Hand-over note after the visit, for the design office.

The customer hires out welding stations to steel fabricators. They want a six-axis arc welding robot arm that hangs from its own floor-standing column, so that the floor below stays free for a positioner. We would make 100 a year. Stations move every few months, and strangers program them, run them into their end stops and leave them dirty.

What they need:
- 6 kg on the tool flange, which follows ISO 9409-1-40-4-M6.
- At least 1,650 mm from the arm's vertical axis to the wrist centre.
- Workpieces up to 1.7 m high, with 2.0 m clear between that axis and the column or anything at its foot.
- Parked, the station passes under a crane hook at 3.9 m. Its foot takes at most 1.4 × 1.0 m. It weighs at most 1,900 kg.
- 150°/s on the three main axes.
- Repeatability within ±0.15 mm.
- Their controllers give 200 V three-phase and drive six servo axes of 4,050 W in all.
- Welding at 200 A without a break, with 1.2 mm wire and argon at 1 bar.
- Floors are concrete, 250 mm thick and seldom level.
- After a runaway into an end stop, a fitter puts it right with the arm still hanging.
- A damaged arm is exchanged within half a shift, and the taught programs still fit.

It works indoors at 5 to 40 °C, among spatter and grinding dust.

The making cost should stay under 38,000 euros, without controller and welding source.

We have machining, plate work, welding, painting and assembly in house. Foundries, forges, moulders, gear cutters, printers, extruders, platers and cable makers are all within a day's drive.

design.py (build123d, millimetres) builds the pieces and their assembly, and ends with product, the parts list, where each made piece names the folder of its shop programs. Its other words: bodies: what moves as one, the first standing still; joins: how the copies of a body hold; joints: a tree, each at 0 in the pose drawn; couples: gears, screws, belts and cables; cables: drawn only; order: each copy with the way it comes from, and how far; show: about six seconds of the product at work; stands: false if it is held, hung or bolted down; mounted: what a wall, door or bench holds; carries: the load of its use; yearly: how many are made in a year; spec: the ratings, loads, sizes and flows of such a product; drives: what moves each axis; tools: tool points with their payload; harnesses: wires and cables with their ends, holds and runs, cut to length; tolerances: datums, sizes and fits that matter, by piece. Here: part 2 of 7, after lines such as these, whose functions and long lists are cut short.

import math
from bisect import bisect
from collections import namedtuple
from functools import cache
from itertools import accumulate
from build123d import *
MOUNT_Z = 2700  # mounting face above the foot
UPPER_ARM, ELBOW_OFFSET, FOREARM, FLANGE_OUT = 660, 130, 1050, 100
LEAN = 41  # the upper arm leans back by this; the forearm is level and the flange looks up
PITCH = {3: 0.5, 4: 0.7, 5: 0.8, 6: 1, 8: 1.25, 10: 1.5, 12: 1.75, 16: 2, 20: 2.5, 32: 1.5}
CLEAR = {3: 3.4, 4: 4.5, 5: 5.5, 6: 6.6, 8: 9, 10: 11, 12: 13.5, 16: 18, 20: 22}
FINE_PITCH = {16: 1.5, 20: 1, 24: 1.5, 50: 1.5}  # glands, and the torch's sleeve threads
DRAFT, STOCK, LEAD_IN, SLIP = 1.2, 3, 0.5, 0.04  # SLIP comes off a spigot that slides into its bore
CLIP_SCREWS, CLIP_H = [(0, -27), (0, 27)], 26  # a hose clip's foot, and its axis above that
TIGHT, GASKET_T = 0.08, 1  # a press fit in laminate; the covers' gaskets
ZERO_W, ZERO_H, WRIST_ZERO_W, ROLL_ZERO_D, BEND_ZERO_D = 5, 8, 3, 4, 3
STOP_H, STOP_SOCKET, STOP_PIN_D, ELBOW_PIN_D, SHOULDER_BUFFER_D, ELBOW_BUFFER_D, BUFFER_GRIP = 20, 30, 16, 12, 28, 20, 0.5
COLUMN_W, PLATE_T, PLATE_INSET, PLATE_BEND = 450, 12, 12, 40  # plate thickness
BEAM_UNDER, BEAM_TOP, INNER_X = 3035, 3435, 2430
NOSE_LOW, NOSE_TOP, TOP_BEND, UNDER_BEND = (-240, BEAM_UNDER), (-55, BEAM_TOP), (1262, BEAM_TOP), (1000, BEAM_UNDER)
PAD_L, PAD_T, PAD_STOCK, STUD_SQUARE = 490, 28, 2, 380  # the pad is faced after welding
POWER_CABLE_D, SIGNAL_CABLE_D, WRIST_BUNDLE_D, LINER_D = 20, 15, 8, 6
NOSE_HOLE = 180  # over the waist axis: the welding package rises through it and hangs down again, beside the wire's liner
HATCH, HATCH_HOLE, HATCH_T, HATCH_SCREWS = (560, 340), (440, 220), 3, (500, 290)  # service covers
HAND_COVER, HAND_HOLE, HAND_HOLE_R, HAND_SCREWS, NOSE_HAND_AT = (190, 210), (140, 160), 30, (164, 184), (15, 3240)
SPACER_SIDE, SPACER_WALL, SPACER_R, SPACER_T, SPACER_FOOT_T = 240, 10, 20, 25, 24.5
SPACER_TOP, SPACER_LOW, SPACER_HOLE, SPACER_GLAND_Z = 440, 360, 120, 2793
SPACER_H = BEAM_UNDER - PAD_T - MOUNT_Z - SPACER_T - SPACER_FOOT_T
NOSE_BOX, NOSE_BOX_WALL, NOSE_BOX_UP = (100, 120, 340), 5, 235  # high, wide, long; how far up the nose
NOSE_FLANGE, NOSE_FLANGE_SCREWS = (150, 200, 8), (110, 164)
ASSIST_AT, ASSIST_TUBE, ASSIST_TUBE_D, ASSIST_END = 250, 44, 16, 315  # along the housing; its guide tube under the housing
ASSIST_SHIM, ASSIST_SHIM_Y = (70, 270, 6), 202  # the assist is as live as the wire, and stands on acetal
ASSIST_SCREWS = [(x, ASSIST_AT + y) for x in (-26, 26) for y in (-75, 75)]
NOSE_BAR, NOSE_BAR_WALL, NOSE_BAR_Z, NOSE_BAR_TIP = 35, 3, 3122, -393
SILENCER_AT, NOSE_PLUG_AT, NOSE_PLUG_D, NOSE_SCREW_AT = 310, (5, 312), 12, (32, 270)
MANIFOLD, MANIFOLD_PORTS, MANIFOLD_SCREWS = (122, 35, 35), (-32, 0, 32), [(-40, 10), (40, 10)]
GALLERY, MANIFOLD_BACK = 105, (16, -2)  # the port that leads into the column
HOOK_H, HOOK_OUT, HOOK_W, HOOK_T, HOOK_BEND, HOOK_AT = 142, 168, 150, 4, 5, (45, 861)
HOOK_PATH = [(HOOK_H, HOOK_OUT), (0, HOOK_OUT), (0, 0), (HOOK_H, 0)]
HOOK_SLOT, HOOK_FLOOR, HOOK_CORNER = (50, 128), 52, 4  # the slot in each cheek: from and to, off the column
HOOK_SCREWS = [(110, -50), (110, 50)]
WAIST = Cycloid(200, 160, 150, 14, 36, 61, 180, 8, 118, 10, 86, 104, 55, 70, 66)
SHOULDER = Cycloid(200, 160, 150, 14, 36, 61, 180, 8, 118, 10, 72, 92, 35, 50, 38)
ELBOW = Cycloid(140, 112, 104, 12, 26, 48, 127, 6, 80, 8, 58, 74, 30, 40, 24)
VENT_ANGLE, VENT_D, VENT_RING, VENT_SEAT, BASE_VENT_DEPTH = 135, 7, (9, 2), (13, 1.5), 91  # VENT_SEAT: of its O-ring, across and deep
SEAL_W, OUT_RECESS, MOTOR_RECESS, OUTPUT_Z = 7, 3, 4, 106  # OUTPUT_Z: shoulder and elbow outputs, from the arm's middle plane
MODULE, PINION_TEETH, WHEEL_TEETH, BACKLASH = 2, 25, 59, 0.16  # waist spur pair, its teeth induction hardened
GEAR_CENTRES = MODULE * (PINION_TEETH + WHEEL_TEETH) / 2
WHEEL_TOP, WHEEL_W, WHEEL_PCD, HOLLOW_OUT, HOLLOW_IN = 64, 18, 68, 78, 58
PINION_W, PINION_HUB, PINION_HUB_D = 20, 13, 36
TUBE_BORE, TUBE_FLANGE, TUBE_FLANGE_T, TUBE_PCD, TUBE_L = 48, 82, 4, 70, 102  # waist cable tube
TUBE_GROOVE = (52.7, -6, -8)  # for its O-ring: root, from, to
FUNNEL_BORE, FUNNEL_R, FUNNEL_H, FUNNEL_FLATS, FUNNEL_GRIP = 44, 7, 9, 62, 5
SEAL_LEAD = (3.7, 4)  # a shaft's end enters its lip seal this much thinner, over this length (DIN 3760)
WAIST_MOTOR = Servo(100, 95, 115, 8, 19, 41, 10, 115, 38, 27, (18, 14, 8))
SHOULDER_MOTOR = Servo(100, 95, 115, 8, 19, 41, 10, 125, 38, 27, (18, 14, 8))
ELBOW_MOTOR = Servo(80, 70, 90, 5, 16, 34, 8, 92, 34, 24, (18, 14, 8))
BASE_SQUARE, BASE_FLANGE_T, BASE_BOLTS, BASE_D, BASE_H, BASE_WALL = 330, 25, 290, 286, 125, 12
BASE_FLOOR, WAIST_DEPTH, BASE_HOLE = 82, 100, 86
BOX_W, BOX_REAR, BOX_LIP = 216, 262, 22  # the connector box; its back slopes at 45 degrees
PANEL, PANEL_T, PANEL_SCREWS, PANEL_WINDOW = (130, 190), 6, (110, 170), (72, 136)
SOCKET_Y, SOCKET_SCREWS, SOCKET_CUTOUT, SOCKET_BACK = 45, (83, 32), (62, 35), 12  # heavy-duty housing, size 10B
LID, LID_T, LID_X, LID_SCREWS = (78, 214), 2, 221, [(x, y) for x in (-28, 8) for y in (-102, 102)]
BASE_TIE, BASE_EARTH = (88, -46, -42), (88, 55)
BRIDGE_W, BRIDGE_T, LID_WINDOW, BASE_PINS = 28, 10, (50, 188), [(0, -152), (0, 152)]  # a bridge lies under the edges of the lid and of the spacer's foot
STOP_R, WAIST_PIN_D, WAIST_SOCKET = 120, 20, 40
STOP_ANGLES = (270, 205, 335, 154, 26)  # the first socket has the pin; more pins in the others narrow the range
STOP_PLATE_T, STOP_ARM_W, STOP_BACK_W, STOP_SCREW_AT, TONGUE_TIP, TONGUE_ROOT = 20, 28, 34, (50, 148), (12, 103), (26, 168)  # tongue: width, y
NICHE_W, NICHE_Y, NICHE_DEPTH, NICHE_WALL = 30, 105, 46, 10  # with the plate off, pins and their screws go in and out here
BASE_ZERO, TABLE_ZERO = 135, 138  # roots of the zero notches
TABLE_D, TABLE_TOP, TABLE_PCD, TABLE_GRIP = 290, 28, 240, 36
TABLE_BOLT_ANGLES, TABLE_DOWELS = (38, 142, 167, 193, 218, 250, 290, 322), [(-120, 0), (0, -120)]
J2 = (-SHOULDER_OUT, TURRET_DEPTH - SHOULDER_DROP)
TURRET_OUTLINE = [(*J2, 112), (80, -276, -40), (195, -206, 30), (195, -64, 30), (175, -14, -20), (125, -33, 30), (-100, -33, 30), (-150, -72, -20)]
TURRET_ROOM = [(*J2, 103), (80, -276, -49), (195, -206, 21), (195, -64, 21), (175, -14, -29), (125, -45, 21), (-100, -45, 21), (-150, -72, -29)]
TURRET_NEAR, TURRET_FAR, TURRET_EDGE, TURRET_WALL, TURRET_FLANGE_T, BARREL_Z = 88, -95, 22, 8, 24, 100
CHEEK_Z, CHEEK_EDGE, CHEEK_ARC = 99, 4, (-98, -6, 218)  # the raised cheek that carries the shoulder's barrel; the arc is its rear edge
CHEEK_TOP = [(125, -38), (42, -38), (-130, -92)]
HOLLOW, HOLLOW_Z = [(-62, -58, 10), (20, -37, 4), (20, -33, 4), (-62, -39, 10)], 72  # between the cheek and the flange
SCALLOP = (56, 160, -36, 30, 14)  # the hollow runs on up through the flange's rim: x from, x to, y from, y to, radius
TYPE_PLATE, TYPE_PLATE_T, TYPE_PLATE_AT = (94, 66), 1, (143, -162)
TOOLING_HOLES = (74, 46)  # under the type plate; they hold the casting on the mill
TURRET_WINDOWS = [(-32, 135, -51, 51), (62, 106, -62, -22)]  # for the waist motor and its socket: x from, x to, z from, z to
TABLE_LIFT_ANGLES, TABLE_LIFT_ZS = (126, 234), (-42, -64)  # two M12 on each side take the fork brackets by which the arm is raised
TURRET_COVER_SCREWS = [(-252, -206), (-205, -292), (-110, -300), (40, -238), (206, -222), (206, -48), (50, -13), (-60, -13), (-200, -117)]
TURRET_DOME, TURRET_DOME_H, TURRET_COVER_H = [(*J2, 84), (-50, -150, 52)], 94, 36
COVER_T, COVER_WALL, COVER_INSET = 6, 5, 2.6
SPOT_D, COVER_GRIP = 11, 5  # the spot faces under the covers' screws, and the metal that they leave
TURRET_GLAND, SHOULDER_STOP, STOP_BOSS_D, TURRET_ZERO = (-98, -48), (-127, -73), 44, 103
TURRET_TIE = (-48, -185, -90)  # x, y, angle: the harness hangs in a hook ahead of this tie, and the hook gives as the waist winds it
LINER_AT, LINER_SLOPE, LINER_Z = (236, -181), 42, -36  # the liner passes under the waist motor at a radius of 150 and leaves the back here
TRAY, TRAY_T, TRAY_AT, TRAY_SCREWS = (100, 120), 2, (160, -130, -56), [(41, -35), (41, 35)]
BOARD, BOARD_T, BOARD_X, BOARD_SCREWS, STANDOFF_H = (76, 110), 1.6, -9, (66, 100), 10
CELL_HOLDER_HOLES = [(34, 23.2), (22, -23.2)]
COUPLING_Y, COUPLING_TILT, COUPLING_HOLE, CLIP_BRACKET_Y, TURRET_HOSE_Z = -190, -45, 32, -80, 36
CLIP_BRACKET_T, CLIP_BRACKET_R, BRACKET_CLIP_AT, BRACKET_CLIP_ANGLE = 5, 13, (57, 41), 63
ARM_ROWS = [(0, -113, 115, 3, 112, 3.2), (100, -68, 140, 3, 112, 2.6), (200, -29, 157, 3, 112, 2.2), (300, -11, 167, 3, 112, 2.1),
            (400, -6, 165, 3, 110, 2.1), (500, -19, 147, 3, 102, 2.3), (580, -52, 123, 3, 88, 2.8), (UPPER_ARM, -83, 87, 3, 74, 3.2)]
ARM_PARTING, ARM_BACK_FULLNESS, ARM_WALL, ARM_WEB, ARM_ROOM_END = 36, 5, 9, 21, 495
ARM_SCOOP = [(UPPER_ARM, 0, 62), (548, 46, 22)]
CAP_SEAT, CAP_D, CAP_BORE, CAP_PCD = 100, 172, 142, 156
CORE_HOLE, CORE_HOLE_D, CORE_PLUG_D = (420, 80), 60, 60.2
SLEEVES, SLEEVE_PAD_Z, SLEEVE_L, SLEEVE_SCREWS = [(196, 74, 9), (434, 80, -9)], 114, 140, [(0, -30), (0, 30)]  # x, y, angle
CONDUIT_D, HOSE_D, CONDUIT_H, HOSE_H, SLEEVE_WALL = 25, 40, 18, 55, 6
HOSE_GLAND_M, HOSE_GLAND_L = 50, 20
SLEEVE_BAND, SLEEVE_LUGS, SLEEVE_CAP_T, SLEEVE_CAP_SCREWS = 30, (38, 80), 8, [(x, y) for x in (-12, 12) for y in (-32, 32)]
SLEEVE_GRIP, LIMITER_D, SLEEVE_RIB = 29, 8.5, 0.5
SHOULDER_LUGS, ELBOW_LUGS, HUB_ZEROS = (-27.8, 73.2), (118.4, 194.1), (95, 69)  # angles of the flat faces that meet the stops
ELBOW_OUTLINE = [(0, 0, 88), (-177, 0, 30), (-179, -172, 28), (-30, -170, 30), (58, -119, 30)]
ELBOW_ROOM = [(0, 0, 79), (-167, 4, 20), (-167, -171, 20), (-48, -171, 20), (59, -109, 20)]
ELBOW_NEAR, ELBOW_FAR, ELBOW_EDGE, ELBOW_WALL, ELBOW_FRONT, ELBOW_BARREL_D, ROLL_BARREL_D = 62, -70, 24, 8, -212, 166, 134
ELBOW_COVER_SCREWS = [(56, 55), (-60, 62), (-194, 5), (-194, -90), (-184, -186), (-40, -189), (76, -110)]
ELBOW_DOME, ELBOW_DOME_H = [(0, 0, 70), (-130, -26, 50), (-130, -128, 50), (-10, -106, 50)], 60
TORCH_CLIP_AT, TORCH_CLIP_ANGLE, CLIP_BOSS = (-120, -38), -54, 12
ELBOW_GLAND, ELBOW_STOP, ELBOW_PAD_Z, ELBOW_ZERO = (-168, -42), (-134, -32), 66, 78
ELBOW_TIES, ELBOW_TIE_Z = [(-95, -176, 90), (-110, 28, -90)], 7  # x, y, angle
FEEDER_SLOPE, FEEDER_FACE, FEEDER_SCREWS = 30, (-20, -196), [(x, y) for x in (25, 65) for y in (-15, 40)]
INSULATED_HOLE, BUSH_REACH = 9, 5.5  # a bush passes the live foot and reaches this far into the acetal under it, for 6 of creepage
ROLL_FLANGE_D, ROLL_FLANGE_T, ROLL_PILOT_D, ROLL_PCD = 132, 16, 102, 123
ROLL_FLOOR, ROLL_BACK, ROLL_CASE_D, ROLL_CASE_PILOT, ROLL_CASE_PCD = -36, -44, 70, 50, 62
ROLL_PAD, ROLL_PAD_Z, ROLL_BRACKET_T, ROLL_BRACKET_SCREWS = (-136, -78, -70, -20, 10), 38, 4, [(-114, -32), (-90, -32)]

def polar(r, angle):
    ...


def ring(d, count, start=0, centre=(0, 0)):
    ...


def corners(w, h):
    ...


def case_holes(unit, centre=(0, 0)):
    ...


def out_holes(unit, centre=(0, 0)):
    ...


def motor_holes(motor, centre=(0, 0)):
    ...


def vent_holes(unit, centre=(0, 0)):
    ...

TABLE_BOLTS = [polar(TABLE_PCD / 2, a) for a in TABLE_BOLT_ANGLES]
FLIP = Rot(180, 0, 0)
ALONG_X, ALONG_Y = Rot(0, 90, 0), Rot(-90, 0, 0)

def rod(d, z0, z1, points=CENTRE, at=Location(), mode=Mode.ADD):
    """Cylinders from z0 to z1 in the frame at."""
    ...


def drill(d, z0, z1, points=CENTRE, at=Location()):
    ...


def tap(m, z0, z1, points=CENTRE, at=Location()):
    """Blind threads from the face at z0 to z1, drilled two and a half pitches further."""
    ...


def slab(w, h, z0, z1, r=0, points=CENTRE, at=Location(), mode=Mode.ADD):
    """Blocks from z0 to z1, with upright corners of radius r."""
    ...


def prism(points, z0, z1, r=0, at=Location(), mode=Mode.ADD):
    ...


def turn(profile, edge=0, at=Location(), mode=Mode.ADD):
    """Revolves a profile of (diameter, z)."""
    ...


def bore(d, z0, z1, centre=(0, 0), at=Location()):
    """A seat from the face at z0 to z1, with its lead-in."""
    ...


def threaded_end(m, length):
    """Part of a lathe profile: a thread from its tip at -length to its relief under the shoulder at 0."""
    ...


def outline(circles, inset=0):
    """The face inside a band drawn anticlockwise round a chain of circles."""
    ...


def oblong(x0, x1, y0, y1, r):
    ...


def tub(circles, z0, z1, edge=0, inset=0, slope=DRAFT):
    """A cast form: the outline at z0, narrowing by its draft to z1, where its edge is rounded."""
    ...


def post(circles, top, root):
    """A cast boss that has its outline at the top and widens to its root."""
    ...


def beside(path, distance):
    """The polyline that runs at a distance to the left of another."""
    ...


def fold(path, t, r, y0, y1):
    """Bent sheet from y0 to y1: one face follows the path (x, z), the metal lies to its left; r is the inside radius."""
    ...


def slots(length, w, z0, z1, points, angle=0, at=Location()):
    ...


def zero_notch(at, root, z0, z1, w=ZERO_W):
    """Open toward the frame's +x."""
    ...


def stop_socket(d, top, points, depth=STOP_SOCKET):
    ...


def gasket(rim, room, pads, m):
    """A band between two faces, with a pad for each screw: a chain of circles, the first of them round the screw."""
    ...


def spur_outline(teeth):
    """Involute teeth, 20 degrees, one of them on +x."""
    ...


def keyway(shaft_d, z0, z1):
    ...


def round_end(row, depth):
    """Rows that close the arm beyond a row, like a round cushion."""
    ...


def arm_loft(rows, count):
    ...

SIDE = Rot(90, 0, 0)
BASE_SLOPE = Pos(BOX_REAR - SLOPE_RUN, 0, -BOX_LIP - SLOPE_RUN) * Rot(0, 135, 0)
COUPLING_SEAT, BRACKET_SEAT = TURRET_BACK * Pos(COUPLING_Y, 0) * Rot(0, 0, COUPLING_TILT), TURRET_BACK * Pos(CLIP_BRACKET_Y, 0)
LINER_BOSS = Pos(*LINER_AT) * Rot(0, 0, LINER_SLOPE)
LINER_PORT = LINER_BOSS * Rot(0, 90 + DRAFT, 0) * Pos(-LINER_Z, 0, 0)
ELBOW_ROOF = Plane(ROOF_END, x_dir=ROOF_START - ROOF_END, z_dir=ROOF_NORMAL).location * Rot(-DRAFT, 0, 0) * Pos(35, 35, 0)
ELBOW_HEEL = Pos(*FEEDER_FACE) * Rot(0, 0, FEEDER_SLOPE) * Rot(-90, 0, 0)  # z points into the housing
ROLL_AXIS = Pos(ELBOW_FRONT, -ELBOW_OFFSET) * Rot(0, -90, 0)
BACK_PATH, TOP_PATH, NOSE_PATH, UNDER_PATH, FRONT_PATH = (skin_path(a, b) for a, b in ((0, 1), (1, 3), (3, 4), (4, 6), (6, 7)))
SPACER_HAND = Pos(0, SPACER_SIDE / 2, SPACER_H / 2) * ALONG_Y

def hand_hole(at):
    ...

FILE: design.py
STUDS = corners(STUD_SQUARE, STUD_SQUARE)


def make_nose_pad():
    with BuildPart() as part:
        slab(PAD_L - 10, COLUMN_W, 0, PAD_T)
        drill(20, 0, PAD_T, STUDS)
        drill(NOSE_HOLE, 0, PAD_T)
    return part.part


def make_spacer_tube():
    with BuildPart() as part:
        slab(SPACER_SIDE, SPACER_SIDE, 0, SPACER_H, SPACER_R)
        slab(SPACER_SIDE - 2 * SPACER_WALL, SPACER_SIDE - 2 * SPACER_WALL, 0, SPACER_H, SPACER_R - SPACER_WALL, mode=Mode.SUBTRACT)
        drill(HOSE_GLAND_M, 0, SPACER_SIDE, at=Pos(0, 0, SPACER_GLAND_Z - MOUNT_Z - SPACER_FOOT_T) * ALONG_X)
        hand_hole(SPACER_HAND)
    return part.part


def make_spacer_top():
    with BuildPart() as part:
        slab(SPACER_TOP, SPACER_TOP, 0, SPACER_T, 15)
        drill(CLEAR[20], 0, SPACER_T, STUDS)
        drill(NOSE_HOLE, 0, SPACER_T)
    return part.part


def make_spacer_foot():
    with BuildPart() as part:
        slab(SPACER_LOW, SPACER_LOW, 0, SPACER_FOOT_T, 15)
        drill(SPACER_HOLE, 0, SPACER_T)
        drill(16, 0, SPACER_T, corners(BASE_BOLTS, BASE_BOLTS))
        drill(8, 0, SPACER_T, BASE_PINS)
    return part.part


def sheet_cover(size, screws):
    with BuildPart() as part:
        slab(*size, 0, HATCH_T, 15)
        drill(10, 0, HATCH_T, corners(*screws))
    return part.part


@cache
def make_service_cover():
    return sheet_cover(HATCH, HATCH_SCREWS)


@cache
def make_hand_hole_cover():
    return sheet_cover(HAND_COVER, HAND_SCREWS)


def make_nose_flange():
    w, h, t = NOSE_FLANGE
    with BuildPart() as part:
        slab(w, h, 0, t, 8)
        drill(10, 0, t, corners(*NOSE_FLANGE_SCREWS))
    return part.part


NOSE_UNDER = Plane((-NOSE_BOX[0] / 2, 0, 0), x_dir=(0, -1, 0), z_dir=(-1, 0, 0)).location
NOSE_VENT = Pos(NOSE_BOX[0] / 2, 0, SILENCER_AT) * ALONG_X  # the air motor exhausts through the housing
NOSE_PLUG, NOSE_SCREW = (Pos(up, -NOSE_BOX[1] / 2, along) * SIDE for up, along in (NOSE_PLUG_AT, NOSE_SCREW_AT))
ASSIST_INLET = Pos(0, ASSIST_END, ASSIST_TUBE) * ALONG_Y


def make_nose_housing():
    w, h, length = NOSE_BOX
    with BuildPart() as part:
        slab(w, h, 0, length, 2 * NOSE_BOX_WALL)
        slab(w - 2 * NOSE_BOX_WALL, h - 2 * NOSE_BOX_WALL, 0, length, NOSE_BOX_WALL, mode=Mode.SUBTRACT)
        drill(6, -NOSE_BOX_WALL, 0, ASSIST_SCREWS, NOSE_UNDER)
        drill(12, -NOSE_BOX_WALL, 0, at=NOSE_VENT)
        drill(8, -w, 0, at=NOSE_VENT)
        drill(NOSE_PLUG_D, -NOSE_BOX_WALL, 0, at=NOSE_PLUG)
        drill(5, -NOSE_BOX_WALL, 0, at=NOSE_SCREW)
    return part.part


def make_nose_end():
    with BuildPart() as part:
        slab(*NOSE_BOX[:2], 0, NOSE_BOX_WALL, 2 * NOSE_BOX_WALL)
    return part.part


def make_assist_insulator():
    w, length, t = ASSIST_SHIM
    with BuildPart() as part:
        slab(w, length, 0, t, 6, [(0, ASSIST_SHIM_Y)])
        drill(INSULATED_HOLE, 0, t, ASSIST_SCREWS)
        drill(8, 0, t, [(0, SILENCER_AT)])
    return part.part


# In line with the assist's guide tube, so that the wire runs straight through
WIRE_INLET = [(LINER_D, -12), *threaded_end(12, 12), (36, 0), (36, 14), (28, 20), (10, 20), (LINER_D, 14)]


def make_wire_inlet():
    with BuildPart() as part:
        turn(WIRE_INLET, LEAD_IN)
    return part.part


NOSE_RAKE = math.degrees(math.atan2(NOSE_TOP[0] - NOSE_LOW[0], BEAM_TOP - BEAM_UNDER))
NOSE_BAR_L = NOSE_PATH[1][0] + (NOSE_BAR_Z - NOSE_PATH[1][1]) * math.tan(math.radians(NOSE_RAKE)) - NOSE_BAR_TIP


def make_nose_bar():
    with BuildPart() as part:
        slab(NOSE_BAR, NOSE_BAR, 0, NOSE_BAR_L + NOSE_BAR)
        slab(NOSE_BAR - 2 * NOSE_BAR_WALL, NOSE_BAR - 2 * NOSE_BAR_WALL, 0, NOSE_BAR_L + NOSE_BAR, mode=Mode.SUBTRACT)
        split(bisect_by=Plane(Pos(0, 0, NOSE_BAR_L) * Rot(0, NOSE_RAKE, 0)), keep=Keep.BOTTOM)
    return part.part


def make_pendant_hook():
    with BuildPart() as part:
        fold(HOOK_PATH, HOOK_T, HOOK_BEND, -HOOK_W / 2, HOOK_W / 2)
        drill(7, 0, HOOK_T, HOOK_SCREWS)
    return part.part


@cache
def make_hook_cheek():
    back, front = HOOK_SLOT
    with BuildPart() as part:
        with BuildSketch() as shape:
            Polygon(*HOOK_PATH, (HOOK_H, back), (HOOK_FLOOR, back), (HOOK_FLOOR, front), (HOOK_H, front), align=None)
            fillet(shape.vertices().group_by(Axis.X)[0], HOOK_BEND + HOOK_T)
            fillet(shape.vertices().filter_by(lambda v: v.X >= HOOK_FLOOR - 1), HOOK_CORNER)
        extrude(amount=HOOK_T)
    return part.part


MANIFOLD_END = Pos(-MANIFOLD[0] / 2, MANIFOLD_BACK[1], MANIFOLD[2] / 2) * Rot(0, -90, 0)
MANIFOLD_REAR, GAUGE_PORT = Pos(*MANIFOLD_BACK) * FLIP, Pos(MANIFOLD_PORTS[0], MANIFOLD_BACK[1], MANIFOLD[2])
MANIFOLD_OUTLETS = [Pos(x, -MANIFOLD[1] / 2, MANIFOLD[2] / 2) * SIDE for x in MANIFOLD_PORTS]


@cache
def make_manifold():
    length, h, t = MANIFOLD
    with BuildPart() as part:
        slab(length, h, 0, t)
        drill(CLEAR[6], 0, t, MANIFOLD_SCREWS)
        turn([(0, 0), (12 - PITCH[12], 0), (12 - PITCH[12], -GALLERY), (0, -GALLERY - 3)], at=MANIFOLD_END, mode=Mode.SUBTRACT)
        drill(12, 0, -15, at=MANIFOLD_END)
        for port, depth in [*((outlet, 16) for outlet in (*MANIFOLD_OUTLETS, GAUGE_PORT)), (MANIFOLD_REAR, 18)]:
            drill(8 - PITCH[8], 0, -depth, at=port)
            drill(8, 0, -9, at=port)
    return part.part


# ======== Base, turntable and turret

TIE_SCREWS = [(0, 0), (14, 0)]


def tie_points(x, y, angle):
    return [(x + dx, y + dy) for dx, dy in (polar(along, angle) for along, _ in TIE_SCREWS)]


def tie_post(x, y, angle, top, root):
    return post([(*p, 9) for p in tie_points(x, y, angle)], top, root)


def cut_off(at):
    """Faces away all that lies beyond the plane of a frame."""
    split(bisect_by=Plane(at), keep=Keep.BOTTOM)


def connector_box(inset, floor):
    with BuildPart() as form:
        add(tub(oblong(40, BOX_REAR, -BOX_W / 2, BOX_W / 2, 22), STOCK, -floor, inset=inset))
        cut_off(BASE_SLOPE * Pos(0, 0, -inset if inset else STOCK))
    return form.part


STOP_SCREWS = [(side * STOP_SCREW_AT[0], STOP_SCREW_AT[1]) for side in (-1, 1)]
STOP_SEAT, STOP_SEAT_SIZE = STOP_PLATE_T - BASE_H, (2 * STOP_SCREW_AT[0] + STOP_ARM_W + 4, 90)


@cache
def base_casting():
    half, r = BASE_SQUARE / 2, BASE_D / 2
    niche = oblong(-NICHE_W / 2, NICHE_W / 2, NICHE_Y, half, 6)
    with BuildPart() as room:
        add(tub([(0, 0, r)], STOCK, STOCK - BASE_FLOOR, 8, BASE_WALL))
        add(connector_box(BASE_WALL, BASE_FLOOR - STOCK - 10))
        add(tie_post(*BASE_TIE[:2], 90, BASE_TIE[2] + STOCK, -BASE_FLOOR), mode=Mode.SUBTRACT)
        add(post([(*BASE_EARTH, 10)], BASE_TIE[2] + STOCK, -BASE_FLOOR), mode=Mode.SUBTRACT)
        slab(BRIDGE_W, BOX_W, -BRIDGE_T, STOCK, points=[(LID_X - LID[0] / 2, 0)], mode=Mode.SUBTRACT)
        add(post([(x, y, corner + NICHE_WALL) for x, y, corner in niche], NICHE_WALL - NICHE_DEPTH, -BASE_FLOOR), mode=Mode.SUBTRACT)
    with BuildPart() as part:
        add(tub(oblong(-half, half, -half, half, 20), STOCK, -BASE_FLANGE_T - 2, 3))
        add(tub([(0, 0, r)], STOCK, -BASE_H, 3))
        add(connector_box(0, BASE_H - 4))
        add([post([(x, y, STOP_ARM_W / 2 - 1), (x, STOP_R, STOP_ARM_W / 2 - 1)], STOP_SEAT - STOCK, 5 - BASE_FLANGE_T) for x, y in STOP_SCREWS])
        add(room.part, mode=Mode.SUBTRACT)
        add(tub([(0, 0, r - 10)], -BASE_H, -WAIST_DEPTH, 3), mode=Mode.SUBTRACT)
        add(post([(0, 0, WAIST.out_d / 2 + 7)], -WAIST_DEPTH - OUT_RECESS - STOCK, 1 - WAIST_DEPTH))
        add(tub(niche, -BASE_H, -NICHE_DEPTH, 3), mode=Mode.SUBTRACT)
    return part.part


WAIST_ZERO = Rot(0, 0, 180)
BASE_VENT = Rot(0, 0, VENT_ANGLE) * Pos(BASE_D / 2 - 2, 0, -BASE_VENT_DEPTH) * ALONG_X


def grease_hole(port, radius, at=Location()):
    """An M8 port, drilled toward its joint's axis as far as a radius."""
    drill(8 - PITCH[8], 1, radius - math.hypot(port.position.X, port.position.Y), at=at * port)
    drill(8, 1, -11, at=at * port)


def make_base():
    bolts = corners(BASE_BOLTS, BASE_BOLTS)
    with BuildPart() as part:
        add(base_casting())
        cut_off(Location())
        drill(CLEAR[16], 0, -BASE_FLANGE_T, bolts)
        drill(32, -BASE_FLANGE_T, -BASE_FLANGE_T - STOCK, bolts)
        drill(WAIST.out_pcd + 22, -BASE_FLOOR, STOCK - BASE_FLOOR)
        drill(WAIST.out_d + 20, -WAIST_DEPTH - OUT_RECESS, -BASE_H)
        bore(WAIST.out_d, -WAIST_DEPTH - OUT_RECESS, -WAIST_DEPTH)
        drill(BASE_HOLE, -BASE_FLOOR, -WAIST_DEPTH)
        drill(CLEAR[WAIST.out_m], -BASE_FLOOR, -WAIST_DEPTH, out_holes(WAIST))
        drill(40, BASE_TIE[2], BASE_TIE[2] + STOCK, [(BASE_TIE[0], BASE_TIE[1] + 7)])
        tap(5, BASE_TIE[2], BASE_TIE[2] - 10, tie_points(*BASE_TIE[:2], 90))
        drill(26, BASE_TIE[2], BASE_TIE[2] + STOCK, [BASE_EARTH])
        tap(6, BASE_TIE[2], BASE_TIE[2] - 9, [BASE_EARTH])
        drill(8, 0, -14, BASE_PINS)
        zero_notch(WAIST_ZERO, BASE_ZERO, -BASE_H, ZERO_H - BASE_H)
        slab(*STOP_SEAT_SIZE, -BASE_H, STOP_SEAT, 11, [(0, STOP_SCREW_AT[1])], mode=Mode.SUBTRACT)
        tap(12, STOP_SEAT, STOP_SEAT + 28, STOP_SCREWS)
        drill(VENT_SEAT[0], -WAIST_DEPTH, VENT_SEAT[1] - WAIST_DEPTH, vent_holes(WAIST))
        drill(VENT_D, -WAIST_DEPTH, 4 - BASE_VENT_DEPTH, vent_holes(WAIST))
        grease_hole(BASE_VENT, WAIST.vent_r - 2)
        slab(170, BOX_W + 4, 0, STOCK + 1, at=BASE_SLOPE, mode=Mode.SUBTRACT)
        slab(*PANEL_WINDOW, -46, 0, 11, at=BASE_SLOPE, mode=Mode.SUBTRACT)
        tap(4, 0, -8, corners(*PANEL_SCREWS), BASE_SLOPE)
        tap(4, 0, -8, LID_SCREWS, Pos(LID_X, 0))
    return part.part


def make_stop_plate():
    (x, y), arm = STOP_SCREW_AT, STOP_ARM_W / 2
    (tip_w, tip), (root_w, root) = TONGUE_TIP, TONGUE_ROOT
    side = [(tip_w / 2, tip), (root_w / 2, root), (x - arm, root), (x - arm, y - arm), (x + arm, y - arm), (x + arm, root + STOP_BACK_W)]
    with BuildPart() as part:
        prism(side + [(-u, v) for u, v in side[::-1]], 0, STOP_PLATE_T, 5)
        drill(CLEAR[12], 0, STOP_PLATE_T, STOP_SCREWS)
    return part.part


SOCKETS = [(0, -SOCKET_Y), (0, SOCKET_Y)]
SOCKET_HOLES = [(x, y + dy) for _, y in SOCKETS for x, dy in corners(*SOCKET_SCREWS)]


def make_connector_plate():
    with BuildPart() as part:
        slab(*PANEL, 0, PANEL_T, 6)
        slab(*SOCKET_CUTOUT, 0, PANEL_T, 2, SOCKETS, mode=Mode.SUBTRACT)
        drill(CLEAR[4], 0, PANEL_T, corners(*PANEL_SCREWS))
        drill(4, 0, PANEL_T, SOCKET_HOLES)
    return part.part


def make_base_lid():
    with BuildPart() as part:
        slab(*LID, 0, LID_T, 8)
        drill(5, 0, LID_T, LID_SCREWS)
    return part.part


def plate_gasket(size, r, window, window_r, screws):
    with BuildPart() as part:
        slab(*size, 0, GASKET_T, r)
        slab(*window, 0, GASKET_T, window_r, mode=Mode.SUBTRACT)
        drill(CLEAR[4], 0, GASKET_T, screws)
    return part.part


def make_connector_gasket():
    return plate_gasket(PANEL, 6, PANEL_WINDOW, 11, corners(*PANEL_SCREWS))


def make_lid_gasket():
    return plate_gasket(LID, 8, LID_WINDOW, 8, LID_SCREWS)


def reducer_room(unit, mouth, at):
    """The cast hollow for a reducer, with stock on its seat."""
    add(at * tub([(0, 0, unit.case_d / 2 + 1 - STOCK)], mouth, STOCK - unit.seat), mode=Mode.SUBTRACT)
    add(at * tub([(0, 0, unit.pilot_d / 2 - STOCK)], STOCK - unit.seat, STOCK - unit.floor, 3), mode=Mode.SUBTRACT)


def reducer_seat(unit, motor, mouth, at, motor_at=(0, 0)):
    """Seat, pilot and threads for a reducer, the seat of its lip seal, and the motor's pilot and threads behind."""
    drill(unit.case_d + 2, mouth, -unit.seat, at=at)
    bore(unit.pilot_d, -unit.seat, -unit.floor, at=at)
    tap(unit.case_m, -unit.seat, -unit.seat - unit.case_m - 7, case_holes(unit), at)
    bore(unit.seal_out, -unit.floor, -unit.floor - SEAL_W, at=at)
    drill(unit.seal_in + 3, -unit.floor, -unit.motor_face, at=at)
    bore(motor.pilot_d, -unit.motor_face, MOTOR_RECESS - unit.motor_face, motor_at, at)
    tap(motor.m, -unit.motor_face, motor.m + 4.5 - unit.motor_face, motor_holes(motor, motor_at), at)


def grease_inlet(unit, radius, angle):
    """The frame of a nipple on the housing's skin, z outward; it feeds the room behind the reducer."""
    return Rot(0, 0, angle) * Pos(radius, 0, -unit.end - 5.5) * ALONG_X


WAIST_INLET = grease_inlet(WAIST, TABLE_D / 2, 180)
SHOULDER_INLET = grease_inlet(SHOULDER, TURRET_OUTLINE[0][2], 270)
ELBOW_INLET = grease_inlet(ELBOW, ELBOW_BARREL_D / 2 + 1.5, 30)


def inlet_hole(port, unit, at=Location()):
    grease_hole(port, unit.pilot_d / 2 - 2, at)


@cache
def turntable_casting():
    with BuildPart() as part:
        add(tub([(0, 0, TABLE_D / 2)], -WAIST.motor_face - STOCK, STOCK - TABLE_TOP))
        reducer_room(WAIST, STOCK - TABLE_TOP, Location())
    return part.part


PINION_ROOM = MODULE * (PINION_TEETH + 2) + 4
WAIST_STOPS = [polar(STOP_R, a) for a in STOP_ANGLES]
TABLE_LIFTS = [Rot(0, 0, a) * Pos(TABLE_D / 2, 0, z) * ALONG_X for a in TABLE_LIFT_ANGLES for z in TABLE_LIFT_ZS]
TUBE_SCREWS, FUNNEL_SCREWS = ring(TUBE_PCD, 2), ring(TUBE_PCD, 2, 90)


def make_turntable():
    with BuildPart() as part:
        add(turntable_casting())
        cut_off(Pos(0, 0, -TABLE_TOP))
        cut_off(Pos(0, 0, -WAIST.motor_face) * FLIP)
        reducer_seat(WAIST, WAIST_MOTOR, -TABLE_TOP, Location(), (GEAR_CENTRES, 0))
        drill(PINION_ROOM, -WAIST.motor_face, -WAIST.end, [(GEAR_CENTRES, 0)])
        drill(CLEAR[10], -WAIST.motor_face, -TABLE_TOP, TABLE_BOLTS)
        drill(18, TABLE_GRIP - WAIST.motor_face, -TABLE_TOP, TABLE_BOLTS)
        drill(8, -WAIST.motor_face, 12 - WAIST.motor_face, TABLE_DOWELS)
        tap(4, -WAIST.motor_face, 6.5 - WAIST.motor_face, FUNNEL_SCREWS)
        stop_socket(WAIST_PIN_D, -TABLE_TOP, WAIST_STOPS, WAIST_SOCKET)
        zero_notch(WAIST_ZERO, TABLE_ZERO, -TABLE_TOP - ZERO_H, -TABLE_TOP)
        for at in TABLE_LIFTS:
            tap(12, 0, -24, at=at)
        inlet_hole(WAIST_INLET, WAIST)
    return part.part


def stop_pin(d, depth=STOP_SOCKET):
    return [(CLEAR[6], -depth), (d - SLIP, -depth), (d - SLIP, STOP_H), (CLEAR[6], STOP_H)]


def make_waist_stop_pin():
    return turned_piece(stop_pin(WAIST_PIN_D, WAIST_SOCKET))


def make_stop_pin():
    return turned_piece(stop_pin(STOP_PIN_D))


def make_elbow_stop_pin():
    return turned_piece(stop_pin(ELBOW_PIN_D))


WHEEL_D, PINION_D = MODULE * (WHEEL_TEETH + 2), MODULE * (PINION_TEETH + 2)
WAIST_WHEEL = [(HOLLOW_IN, -3), (HOLLOW_OUT, -3), (HOLLOW_OUT, 0), (WHEEL_D, 0), (WHEEL_D, -WHEEL_W), (84, -WHEEL_W), (84, -11), (HOLLOW_IN, -11)]
WAIST_PINION = [(WAIST_MOTOR.shaft_d, 0), (PINION_D, 0), (PINION_D, -PINION_W), (PINION_HUB_D, -PINION_W),
                (PINION_HUB_D, -PINION_W - PINION_HUB), (WAIST_MOTOR.shaft_d, -PINION_W - PINION_HUB)]
PINION_SCREW = Pos(0, 0, -PINION_W - 7) * ALONG_X
WAIST_TUBE = [(TUBE_BORE + 6, TUBE_FLANGE_T), (TUBE_FLANGE, TUBE_FLANGE_T), (TUBE_FLANGE, 0), (WAIST.seal_in, 0), (WAIST.seal_in, SEAL_LEAD[1] - TUBE_L),
              (WAIST.seal_in - SEAL_LEAD[0], -TUBE_L), (TUBE_BORE, -TUBE_L), (TUBE_BORE, 0)]


def make_waist_wheel():
    with BuildPart() as part:
        turn(WAIST_WHEEL, LEAD_IN)
        extrude(spur_outline(WHEEL_TEETH), WHEEL_W + 1, both=True, mode=Mode.INTERSECT)
        drill(CLEAR[5], 0, -WHEEL_W, ring(WHEEL_PCD, 6))
    return part.part


def make_waist_pinion():
    with BuildPart() as part:
        turn(WAIST_PINION, LEAD_IN)
        extrude(spur_outline(PINION_TEETH), PINION_W + PINION_HUB + 1, both=True, mode=Mode.INTERSECT)
        keyway(WAIST_MOTOR.shaft_d, -PINION_W - PINION_HUB, 0)
        drill(5, 0, PINION_HUB_D / 2, at=PINION_SCREW)
    return part.part


def make_waist_cable_tube():
    root, z0, z1 = TUBE_GROOVE
    with BuildPart() as part:
        turn(WAIST_TUBE, LEAD_IN)
        turn([(root, z0), (TUBE_FLANGE, z0), (TUBE_FLANGE, z1), (root, z1)], mode=Mode.SUBTRACT)
        drill(CLEAR[4], 0, TUBE_FLANGE_T, TUBE_SCREWS + FUNNEL_SCREWS)
    return part.part


@cache
def make_cable_funnel():
    with BuildPart() as part:
        rod(TUBE_FLANGE, 0, FUNNEL_H)
        drill(FUNNEL_BORE, 0, FUNNEL_H)
        for end, radius in ((-1, FUNNEL_R), (0, 1.5)):
            fillet(part.faces().sort_by(Axis.Z)[end].inner_wires()[0].edges(), radius)
        slab(FUNNEL_FLATS, 2 * TUBE_FLANGE, 0, FUNNEL_H, mode=Mode.INTERSECT)
        drill(CLEAR[4], 0, FUNNEL_GRIP, FUNNEL_SCREWS)
        drill(8, FUNNEL_GRIP, FUNNEL_H, FUNNEL_SCREWS)
    return part.part


SHOULDER_SEAT = Pos(*J2, OUTPUT_Z)
SHOULDER_PAD_Z = OUTPUT_Z - SHOULDER.motor_face
TURRET_TOP = SIDE.inverse()
TURRET_MOUNTS = [(TYPE_PLATE_AT[0] + x, TYPE_PLATE_AT[1] + y) for x, y in corners(*TOOLING_HOLES)]
TURRET_BOSSES = [(J2, 222), (TURRET_GLAND, 42), (SHOULDER_STOP, STOP_BOSS_D + 4)]
SHOULDER_ZERO = Pos(*J2) * Rot(0, 0, LEAN + 90)
TURRET_TIE_SEAT = (TURRET_TIE[0], TURRET_TIE[1] - TIE_SCREWS[1][0] / 2)
TRAY_POSTS = [(TRAY_AT[0] + x, TRAY_AT[1] + y) for x, y in TRAY_SCREWS]


def cheek(z0, z1, inset=0):
    """The raised cheek, or the room behind it."""
    x, y, r = CHEEK_ARC
    (rear, _), *_, (front, _) = CHEEK_TOP
    with BuildPart() as form:
        with BuildSketch(Plane.XY.offset(z0)) as shape:
            Polygon(*beside(CHEEK_TOP, inset), (front, y - r), (rear, y - r), align=None)
            with Locations((x, y)):
                Circle(r - inset, mode=Mode.INTERSECT)
            fillet(shape.vertices(), 14 - inset)
        extrude(amount=z1 - z0)
        draft([f for f in form.faces() if abs(f.normal_at().Z) < 0.5], Plane.XY.offset(z0), 3)
        fillet(form.faces().sort_by(Axis.Z)[-1].edges(), CHEEK_EDGE)
    return form.part

@cache
def turret_casting():
    rim, floor = TURRET_FAR - STOCK, TURRET_NEAR - TURRET_WALL
    with BuildPart() as room:
        add(tub(TURRET_ROOM, rim, floor, 14))
        add(cheek(floor - 15, CHEEK_Z - TURRET_WALL, TURRET_WALL))
        add(tub(HOLLOW, CHEEK_Z, HOLLOW_Z - TURRET_WALL, 6, -TURRET_WALL), mode=Mode.SUBTRACT)
        add(post([(*J2, 108)], SHOULDER_PAD_Z + 4, CHEEK_Z), mode=Mode.SUBTRACT)
        add(post([(*J2, 70)], SHOULDER_PAD_Z - STOCK, floor), mode=Mode.SUBTRACT)
        add(post([(*SHOULDER_STOP, STOP_BOSS_D / 2)], BARREL_Z - STOP_SOCKET - 20, CHEEK_Z), mode=Mode.SUBTRACT)
        add(tie_post(*TURRET_TIE, SHOULDER_PAD_Z - STOCK, CHEEK_Z), mode=Mode.SUBTRACT)
        add([post([(*p, 7)], rim - 1, floor + 1) for p in TURRET_COVER_SCREWS], mode=Mode.SUBTRACT)
        add([post([(x, y, 7), (x + 20, y, 7)], TRAY_AT[2] - STOCK, floor + 1) for x, y in TRAY_POSTS], mode=Mode.SUBTRACT)
    with BuildPart() as part:
        add(tub(TURRET_OUTLINE, 0, TURRET_NEAR, TURRET_EDGE))
        add(tub(TURRET_OUTLINE, 0, rim))
        add(cheek(TURRET_NEAR - TURRET_WALL, CHEEK_Z))
        with BuildPart():
            rod(TABLE_D - 3, -TURRET_FLANGE_T - 3, STOCK + 3, at=TURRET_TOP)
            prism([(-150, STOCK - 0.5), (0, STOCK + 2.5), (-rim, STOCK + 0.5), (-rim, -TURRET_FLANGE_T - 1), (0, -TURRET_FLANGE_T - 3), (-150, -TURRET_FLANGE_T)],
                  -150, 150, at=ALONG_X, mode=Mode.INTERSECT)
            add(tub(oblong(*SCALLOP), TABLE_D / 2, TURRET_NEAR), mode=Mode.SUBTRACT)
        add(tub(HOLLOW, CHEEK_Z + 1, HOLLOW_Z, 3), mode=Mode.SUBTRACT)
        add(post([(*J2, 108)], BARREL_Z + STOCK, 60))
        add(post([(*TURRET_GLAND, 23)], BARREL_Z + STOCK, 60))
        add([post([(*SHOULDER_STOP, STOP_BOSS_D / 2)], side * (BARREL_Z + STOCK), 0) for side in (-1, 1)])
        add(LINER_BOSS * tub(oblong(-34, 0, -13, 13, 3), 0, 2 * LINER_Z, 3))
        cut_off(Pos(0, 0, rim) * FLIP)
        add(room.part, mode=Mode.SUBTRACT)
        reducer_room(SHOULDER, BARREL_Z + STOCK - OUTPUT_Z, SHOULDER_SEAT)
    return part.part


def make_turret():
    with BuildPart() as part:
        add(turret_casting())
        cut_off(Pos(0, 0, TURRET_FAR) * FLIP)
        cut_off(TURRET_TOP)
        for x0, x1, z0, z1 in TURRET_WINDOWS:
            slab(x1 - x0, z1 - z0, -45, 0, 11, [((x0 + x1) / 2, -(z0 + z1) / 2)], TURRET_TOP, Mode.SUBTRACT)
        tap(10, 0, -16.5, TABLE_BOLTS, TURRET_TOP)
        drill(8, 0, -10, TABLE_DOWELS, TURRET_TOP)
        drill(CLEAR[6], TURRET_NEAR - 20, BARREL_Z, TURRET_MOUNTS)
        for centre, d in TURRET_BOSSES:
            drill(d, BARREL_Z, BARREL_Z + STOCK, [centre])
        drill(146, SHOULDER_PAD_Z, SHOULDER_PAD_Z - STOCK, [J2])
        drill(40, SHOULDER_PAD_Z, SHOULDER_PAD_Z - STOCK, [TURRET_TIE_SEAT])
        reducer_seat(SHOULDER, SHOULDER_MOTOR, BARREL_Z - OUTPUT_Z, SHOULDER_SEAT)
        drill(32, BARREL_Z, BARREL_Z - 20, [TURRET_GLAND])
        drill(32 - PITCH[32], BARREL_Z, BARREL_Z - 30, [TURRET_GLAND])
        stop_socket(STOP_PIN_D, BARREL_Z, [SHOULDER_STOP])
        zero_notch(SHOULDER_ZERO, TURRET_ZERO, BARREL_Z - ZERO_H, BARREL_Z)
        drill(16, 1, -12, at=LINER_PORT)
        drill(16 - FINE_PITCH[16], 0, -40, at=LINER_PORT)
        tap(5, SHOULDER_PAD_Z, SHOULDER_PAD_Z + 10, tie_points(*TURRET_TIE))
        tap(5, TURRET_FAR, TURRET_FAR + 12, TURRET_COVER_SCREWS)
        drill(26, TRAY_AT[2], TRAY_AT[2] - STOCK, TRAY_POSTS)
        tap(5, TRAY_AT[2], TRAY_AT[2] + 10, TRAY_POSTS)
        for seat in (BRACKET_SEAT, COUPLING_SEAT):
            drill(5, 0, -16, CLIP_SCREWS, seat)
        drill(COUPLING_HOLE, 0, -30, at=COUPLING_SEAT)
        inlet_hole(SHOULDER_INLET, SHOULDER, SHOULDER_SEAT)
    return part.part


BRACKET_CLIP = Pos(*BRACKET_CLIP_AT) * Rot(0, 0, BRACKET_CLIP_ANGLE)


def make_clip_bracket():
    ends = [CLIP_SCREWS[0], *[tuple((BRACKET_CLIP * Pos(*p)).position)[:2] for p in CLIP_SCREWS], CLIP_SCREWS[1]]
    with BuildPart() as part:
        extrude(outline([(*p, CLIP_BRACKET_R) for p in ends]), CLIP_BRACKET_T, dir=(0, 0, 1))
        drill(CLEAR[5], 0, CLIP_BRACKET_T, CLIP_SCREWS)
        drill(5, 0, CLIP_BRACKET_T, CLIP_SCREWS, BRACKET_CLIP)
    return part.part


def make_type_plate():
    with BuildPart() as part:
        slab(*TYPE_PLATE, 0, TYPE_PLATE_T, 3)
    return part.part


def cover_casting(rim, domes):
    """A flange on z = 0 with its domes below it: (outline, inset, height, edge radius)."""
    with BuildPart() as part:
        add(tub(rim, STOCK, -COVER_T, 2, COVER_INSET))
        for circles, inset, height, edge in domes:
            add(tub(circles, 0, -height, edge, inset, 3))
        for circles, inset, height, edge in domes:
            add(tub(circles, STOCK, COVER_WALL - height, edge - COVER_WALL, inset + COVER_WALL, 3), mode=Mode.SUBTRACT)
    return part.part


TURRET_COVER_STEP = [(*J2, 93), (80, -276, -59), (181, -192, 25), (181, -78, 25), (-86, -53, 25), (-150, -72, -39)]


@cache
def turret_cover_casting():
    return cover_casting(TURRET_OUTLINE, [(TURRET_COVER_STEP, 0, TURRET_COVER_H, 14), (TURRET_DOME, 0, TURRET_DOME_H, 24)])


def make_turret_cover():
    with BuildPart() as part:
        add(turret_cover_casting())
        cut_off(Location())
        drill(CLEAR[5], 0, -COVER_T, TURRET_COVER_SCREWS)
        drill(SPOT_D, -COVER_GRIP, -COVER_T, TURRET_COVER_SCREWS)
    return part.part


def make_turret_gasket():
    return gasket(outline(TURRET_OUTLINE, COVER_INSET), outline(TURRET_ROOM), [[(*p, 7)] for p in TURRET_COVER_SCREWS], 5)


BOARD_HOLES = [(BOARD_X + x, y) for x, y in corners(*BOARD_SCREWS)]


def make_board_tray():
    with BuildPart() as part:
        slab(*TRAY, 0, TRAY_T, 6)
        drill(6, 0, TRAY_T, TRAY_SCREWS)
        drill(4.2, 0, TRAY_T, BOARD_HOLES)
    return part.part


def make_encoder_board():
    with BuildPart() as part:
        slab(*BOARD, 0, BOARD_T)
        drill(3.2, 0, BOARD_T, corners(*BOARD_SCREWS))
        drill(2.6, 0, BOARD_T, CELL_HOLDER_HOLES)
    return part.part


TIE_T, TIE_REACH = 3, 46


@cache
def make_tie_bar():
    with BuildPart() as part:
        slab(TIE_REACH + 20, 16, 0, TIE_T, 4, [(TIE_REACH / 2 + 3, 0)])
        slots(7, 3.5, 0, TIE_T, [(TIE_REACH - 6, 0), (TIE_REACH + 6, 0)], 90)
        drill(CLEAR[5], 0, TIE_T, TIE_SCREWS)
    return part.part


# ======== Upper arm

J3 = (UPPER_ARM, 0)
SLEEVE_PADS = [Pos(x, y, SLEEVE_PAD_Z) * Rot(0, 0, angle) for x, y, angle in SLEEVES]

ARM_ZEROS = [Rot(0, 0, 180), Pos(*J3)]


def stop_lugs(centre, r, faces):
    """Two lugs, one on each flank, whose flat faces lie on radii of a joint."""
    wedge = [(r - 40, 4, 4), (r + 6, 4, 4), (r - 6, 40, 4), (r - 40, 40, 4)]
    sides = (wedge, [(x, -y, radius) for x, y, radius in wedge[::-1]])
    return [Pos(*centre) * Rot(0, 0, face) * tub(side, ARM_PARTING, z, 2) for face, side in zip(faces, sides) for z in (ARM_ROWS[0][3] + 1, ARM_PARTING + 3)]


@cache
def upper_arm_skin():
    first, last = ARM_ROWS[0], ARM_ROWS[-1]
    with BuildPart() as part:
        add(arm_loft(round_end(first, -113)[::-1] + ARM_ROWS + round_end(last, 85), 44))
        add(post([(0, 0, 100)], -STOCK, ARM_PARTING - 2))
        add(post([(*J3, 74)], -STOCK, ARM_PARTING - 2))
        add(post([(*CORE_HOLE, CORE_HOLE_D / 2 + 9)], -STOCK, 10))
        add([at * post([(0, -30, 11), (0, 30, 11)], STOCK, -22) for at in SLEEVE_PADS])
        add(stop_lugs((0, 0), math.dist(J2, SHOULDER_STOP), SHOULDER_LUGS) + stop_lugs(J3, math.hypot(*ELBOW_STOP), ELBOW_LUGS))
        add(tub(ARM_SCOOP, 124, ARM_PARTING + 1, 8, -14, 8), mode=Mode.SUBTRACT)
    return part.part


@cache
def upper_arm_room():
    """The core, with its prints through the shoulder opening and the core hole."""
    rows = [(x, y0 + ARM_WALL, y1 - ARM_WALL, z0 + ARM_WALL, z1 - ARM_WALL, n) for x, y0, y1, z0, z1, n in ARM_ROWS[:6]]
    with BuildPart() as room:
        add(arm_loft(round_end(rows[0], ARM_WALL - 113)[::-1] + rows, 28))
        cut_off(Pos(ARM_ROOM_END, 0) * ALONG_X)
        drill(CAP_D, 0, ARM_WEB + STOCK)
        drill(CAP_D, CAP_SEAT - 16, 130)
        for at in SLEEVE_PADS:
            slab(24, 84, -20, 0, 11, at=at, mode=Mode.SUBTRACT)
        add(arm_prints())
    return room.part


def arm_prints():
    return [tub([(0, 0, CAP_BORE / 2 - STOCK)], CAP_SEAT - 20, 150, slope=2), tub([(*CORE_HOLE, CORE_HOLE_D / 2 - 2)], 20, -35, slope=2)]


def make_upper_arm():
    with BuildPart() as part:
        add(upper_arm_skin())
        add(upper_arm_room(), mode=Mode.SUBTRACT)
        cut_off(FLIP)
        for unit, centre in ((SHOULDER, (0, 0)), (ELBOW, J3)):
            bore(unit.out_d, 0, OUT_RECESS, centre)
            drill(unit.out_pcd + 21, ARM_WEB, ARM_PARTING + 2, [centre])
            drill(CLEAR[unit.out_m], 0, ARM_WEB, out_holes(unit, centre))
            drill(VENT_SEAT[0], 0, OUT_RECESS + VENT_SEAT[1], vent_holes(unit, centre))
            drill(8, 0, ARM_WEB, vent_holes(unit, centre))
        for at, root in zip(ARM_ZEROS, HUB_ZEROS):
            zero_notch(at, root, 0, ZERO_H - 1)
        drill(CAP_D + 2, CAP_SEAT, 130)
        bore(CAP_BORE, CAP_SEAT, CAP_SEAT - 18)
        tap(4, CAP_SEAT, CAP_SEAT - 10, ring(CAP_PCD, 6, 30))
        bore(CORE_HOLE_D, 0, 16, CORE_HOLE)
        for at in SLEEVE_PADS:
            slab(30, 90, 0, STOCK + 1, at=at, mode=Mode.SUBTRACT)
            tap(6, 0, -12, SLEEVE_SCREWS, at)
    return part.part


SHOULDER_CAP = [(0, 12), (110, 12), (138, 8), (144, 4), (CAP_D - 4, 4), (CAP_D, 2), (CAP_D, 0), (CAP_BORE - 0.2, 0), (CAP_BORE - 0.2, -4),
                (132, -4), (132, 2), (104, 8), (0, 8)]


def make_shoulder_cap():
    with BuildPart() as part:
        turn(SHOULDER_CAP, LEAD_IN)
        drill(CLEAR[4], 0, 4, ring(CAP_PCD, 6, 30))
    return part.part


@cache
def sleeve_stack():
    """A clamp of three layers: it parts on the axes of the arm's conduit and of the welding hose, and its ribs enter their corrugations."""
    half, r = SLEEVE_L / 2, HOSE_D / 2 + SLEEVE_WALL
    with BuildPart() as part:
        for circles, length in (([(0, HOSE_H, r), (-12, 6, 6), (12, 6, 6)], SLEEVE_L), ([(0, HOSE_H, r + 2)], SLEEVE_BAND)):
            with BuildSketch(Plane.YZ):
                add(outline(circles))
            extrude(amount=length / 2, both=True)
        slab(*SLEEVE_LUGS, 0, HOSE_H + SLEEVE_CAP_T, 6)
        for d, height in ((CONDUIT_D, CONDUIT_H), (HOSE_D, HOSE_H)):
            side = [(d, 9), (d - 2 * SLEEVE_RIB, 9.5), (d - 2 * SLEEVE_RIB, 10.5), (d, 11), (d, half - 12), (d + 4, half), (0, half)]
            turn([(size, -x) for size, x in side[::-1]] + side, at=Pos(0, 0, height) * ALONG_X, mode=Mode.SUBTRACT)
        drill(LIMITER_D + 0.5, 0, SLEEVE_GRIP, SLEEVE_SCREWS)
        drill(13, SLEEVE_GRIP, HOSE_H, SLEEVE_SCREWS)
        drill(5, HOSE_H - 11, HOSE_H, SLEEVE_CAP_SCREWS)
        drill(CLEAR[4], HOSE_H, HOSE_H + SLEEVE_CAP_T, SLEEVE_CAP_SCREWS)
    return part.part


def sleeve_layer(z0, z1):
    with BuildPart() as part:
        add(sleeve_stack())
        slab(2 * SLEEVE_L, 2 * SLEEVE_L, z0, z1, mode=Mode.INTERSECT)
    return part.part


@cache
def make_sleeve_saddle():
    return sleeve_layer(0, CONDUIT_H)


@cache
def make_hose_sleeve():
    return sleeve_layer(CONDUIT_H, HOSE_H)


@cache
def make_sleeve_cap():
    return sleeve_layer(HOSE_H, HOSE_H + HOSE_D)


# ======== Elbow

ELBOW_SEAT = Pos(0, 0, OUTPUT_Z)
ELBOW_MOTOR_Z = OUTPUT_Z - ELBOW.motor_face
ELBOW_NOTCH = Rot(0, 0, LEAN - 90)


@cache
def elbow_casting():
    rim, floor = ELBOW_FAR - STOCK, ELBOW_NEAR - ELBOW_WALL
    with BuildPart() as room:
        add(tub(ELBOW_ROOM, rim, floor, 15))
        add(post([(0, 0, 82)], ELBOW_MOTOR_Z + 7, floor + 1), mode=Mode.SUBTRACT)
        add(post([(0, 0, 54)], ELBOW_MOTOR_Z - STOCK, floor), mode=Mode.SUBTRACT)
        add(post(oblong(*ROLL_PAD), ROLL_PAD_Z - STOCK, floor + 1), mode=Mode.SUBTRACT)
        add([tie_post(*tie, ELBOW_TIE_Z - STOCK, floor + 1) for tie in ELBOW_TIES], mode=Mode.SUBTRACT)
        add([post([(*p, 7)], rim - 1, floor + 1) for p in ELBOW_COVER_SCREWS], mode=Mode.SUBTRACT)
    with BuildPart() as part:
        add(tub(ELBOW_OUTLINE, 0, ELBOW_NEAR, ELBOW_EDGE))
        add(tub(ELBOW_OUTLINE, 0, rim))
        turn([(0, STOCK + 2), (ROLL_BARREL_D, STOCK), (ROLL_BARREL_D, -130), (110, -165), (0, -165)], at=ROLL_AXIS * Rot(0, 0, 90))
        add(post([(0, 0, ELBOW_BARREL_D / 2)], BARREL_Z + STOCK, 30))
        add(post([(*ELBOW_GLAND, 21)], ELBOW_PAD_Z + STOCK, 50))
        add(post([(*ELBOW_STOP, 16), (-76, -20, 20)], BARREL_Z + STOCK, 55))
        add(room.part, mode=Mode.SUBTRACT)
        reducer_room(ELBOW, BARREL_Z + STOCK - OUTPUT_Z, ELBOW_SEAT)
    return part.part


def make_elbow_housing():
    with BuildPart() as part:
        add(elbow_casting())
        for face in (Pos(0, 0, ELBOW_FAR) * FLIP, Pos(0, 0, BARREL_Z), ROLL_AXIS, ELBOW_HEEL * FLIP):
            cut_off(face)
        drill(114, ELBOW_MOTOR_Z, ELBOW_MOTOR_Z - STOCK)
        reducer_seat(ELBOW, ELBOW_MOTOR, BARREL_Z - OUTPUT_Z, ELBOW_SEAT)
        bore(ROLL_PILOT_D, 0, ROLL_BACK, at=ROLL_AXIS)
        tap(5, 0, -11, ring(ROLL_PCD, 8, 22.5), ROLL_AXIS)
        extrude(Pos(0, 0, ROLL_PAD_Z) * outline(oblong(*ROLL_PAD), -1), STOCK, dir=(0, 0, -1), mode=Mode.SUBTRACT)
        tap(5, ROLL_PAD_Z, ROLL_PAD_Z + 11, ROLL_BRACKET_SCREWS)
        for tie in ELBOW_TIES:
            slots(34, 20, ELBOW_TIE_Z - STOCK, ELBOW_TIE_Z, [(7, 0)], at=Pos(*tie[:2]) * Rot(0, 0, tie[2]))
            tap(5, ELBOW_TIE_Z, ELBOW_TIE_Z + 10, tie_points(*tie))
        tap(5, ELBOW_FAR, ELBOW_FAR + 12, ELBOW_COVER_SCREWS)
        drill(46, ELBOW_PAD_Z, BARREL_Z, [ELBOW_GLAND])
        drill(32, ELBOW_PAD_Z, ELBOW_PAD_Z - 20, [ELBOW_GLAND])
        drill(32 - PITCH[32], ELBOW_PAD_Z, ELBOW_PAD_Z - 30, [ELBOW_GLAND])
        stop_socket(ELBOW_PIN_D, BARREL_Z, [ELBOW_STOP])
        zero_notch(ELBOW_NOTCH, ELBOW_ZERO, BARREL_Z - ZERO_H, BARREL_Z)
        drill(8, 0, 22, FEEDER_SCREWS, ELBOW_HEEL)
        drill(5, 0, -14, CLIP_SCREWS, ELBOW_ROOF)
        inlet_hole(ELBOW_INLET, ELBOW, ELBOW_SEAT)
    return part.part


TORCH_CLIP = Pos(*TORCH_CLIP_AT, -ELBOW_DOME_H) * Rot(0, 0, TORCH_CLIP_ANGLE) * FLIP
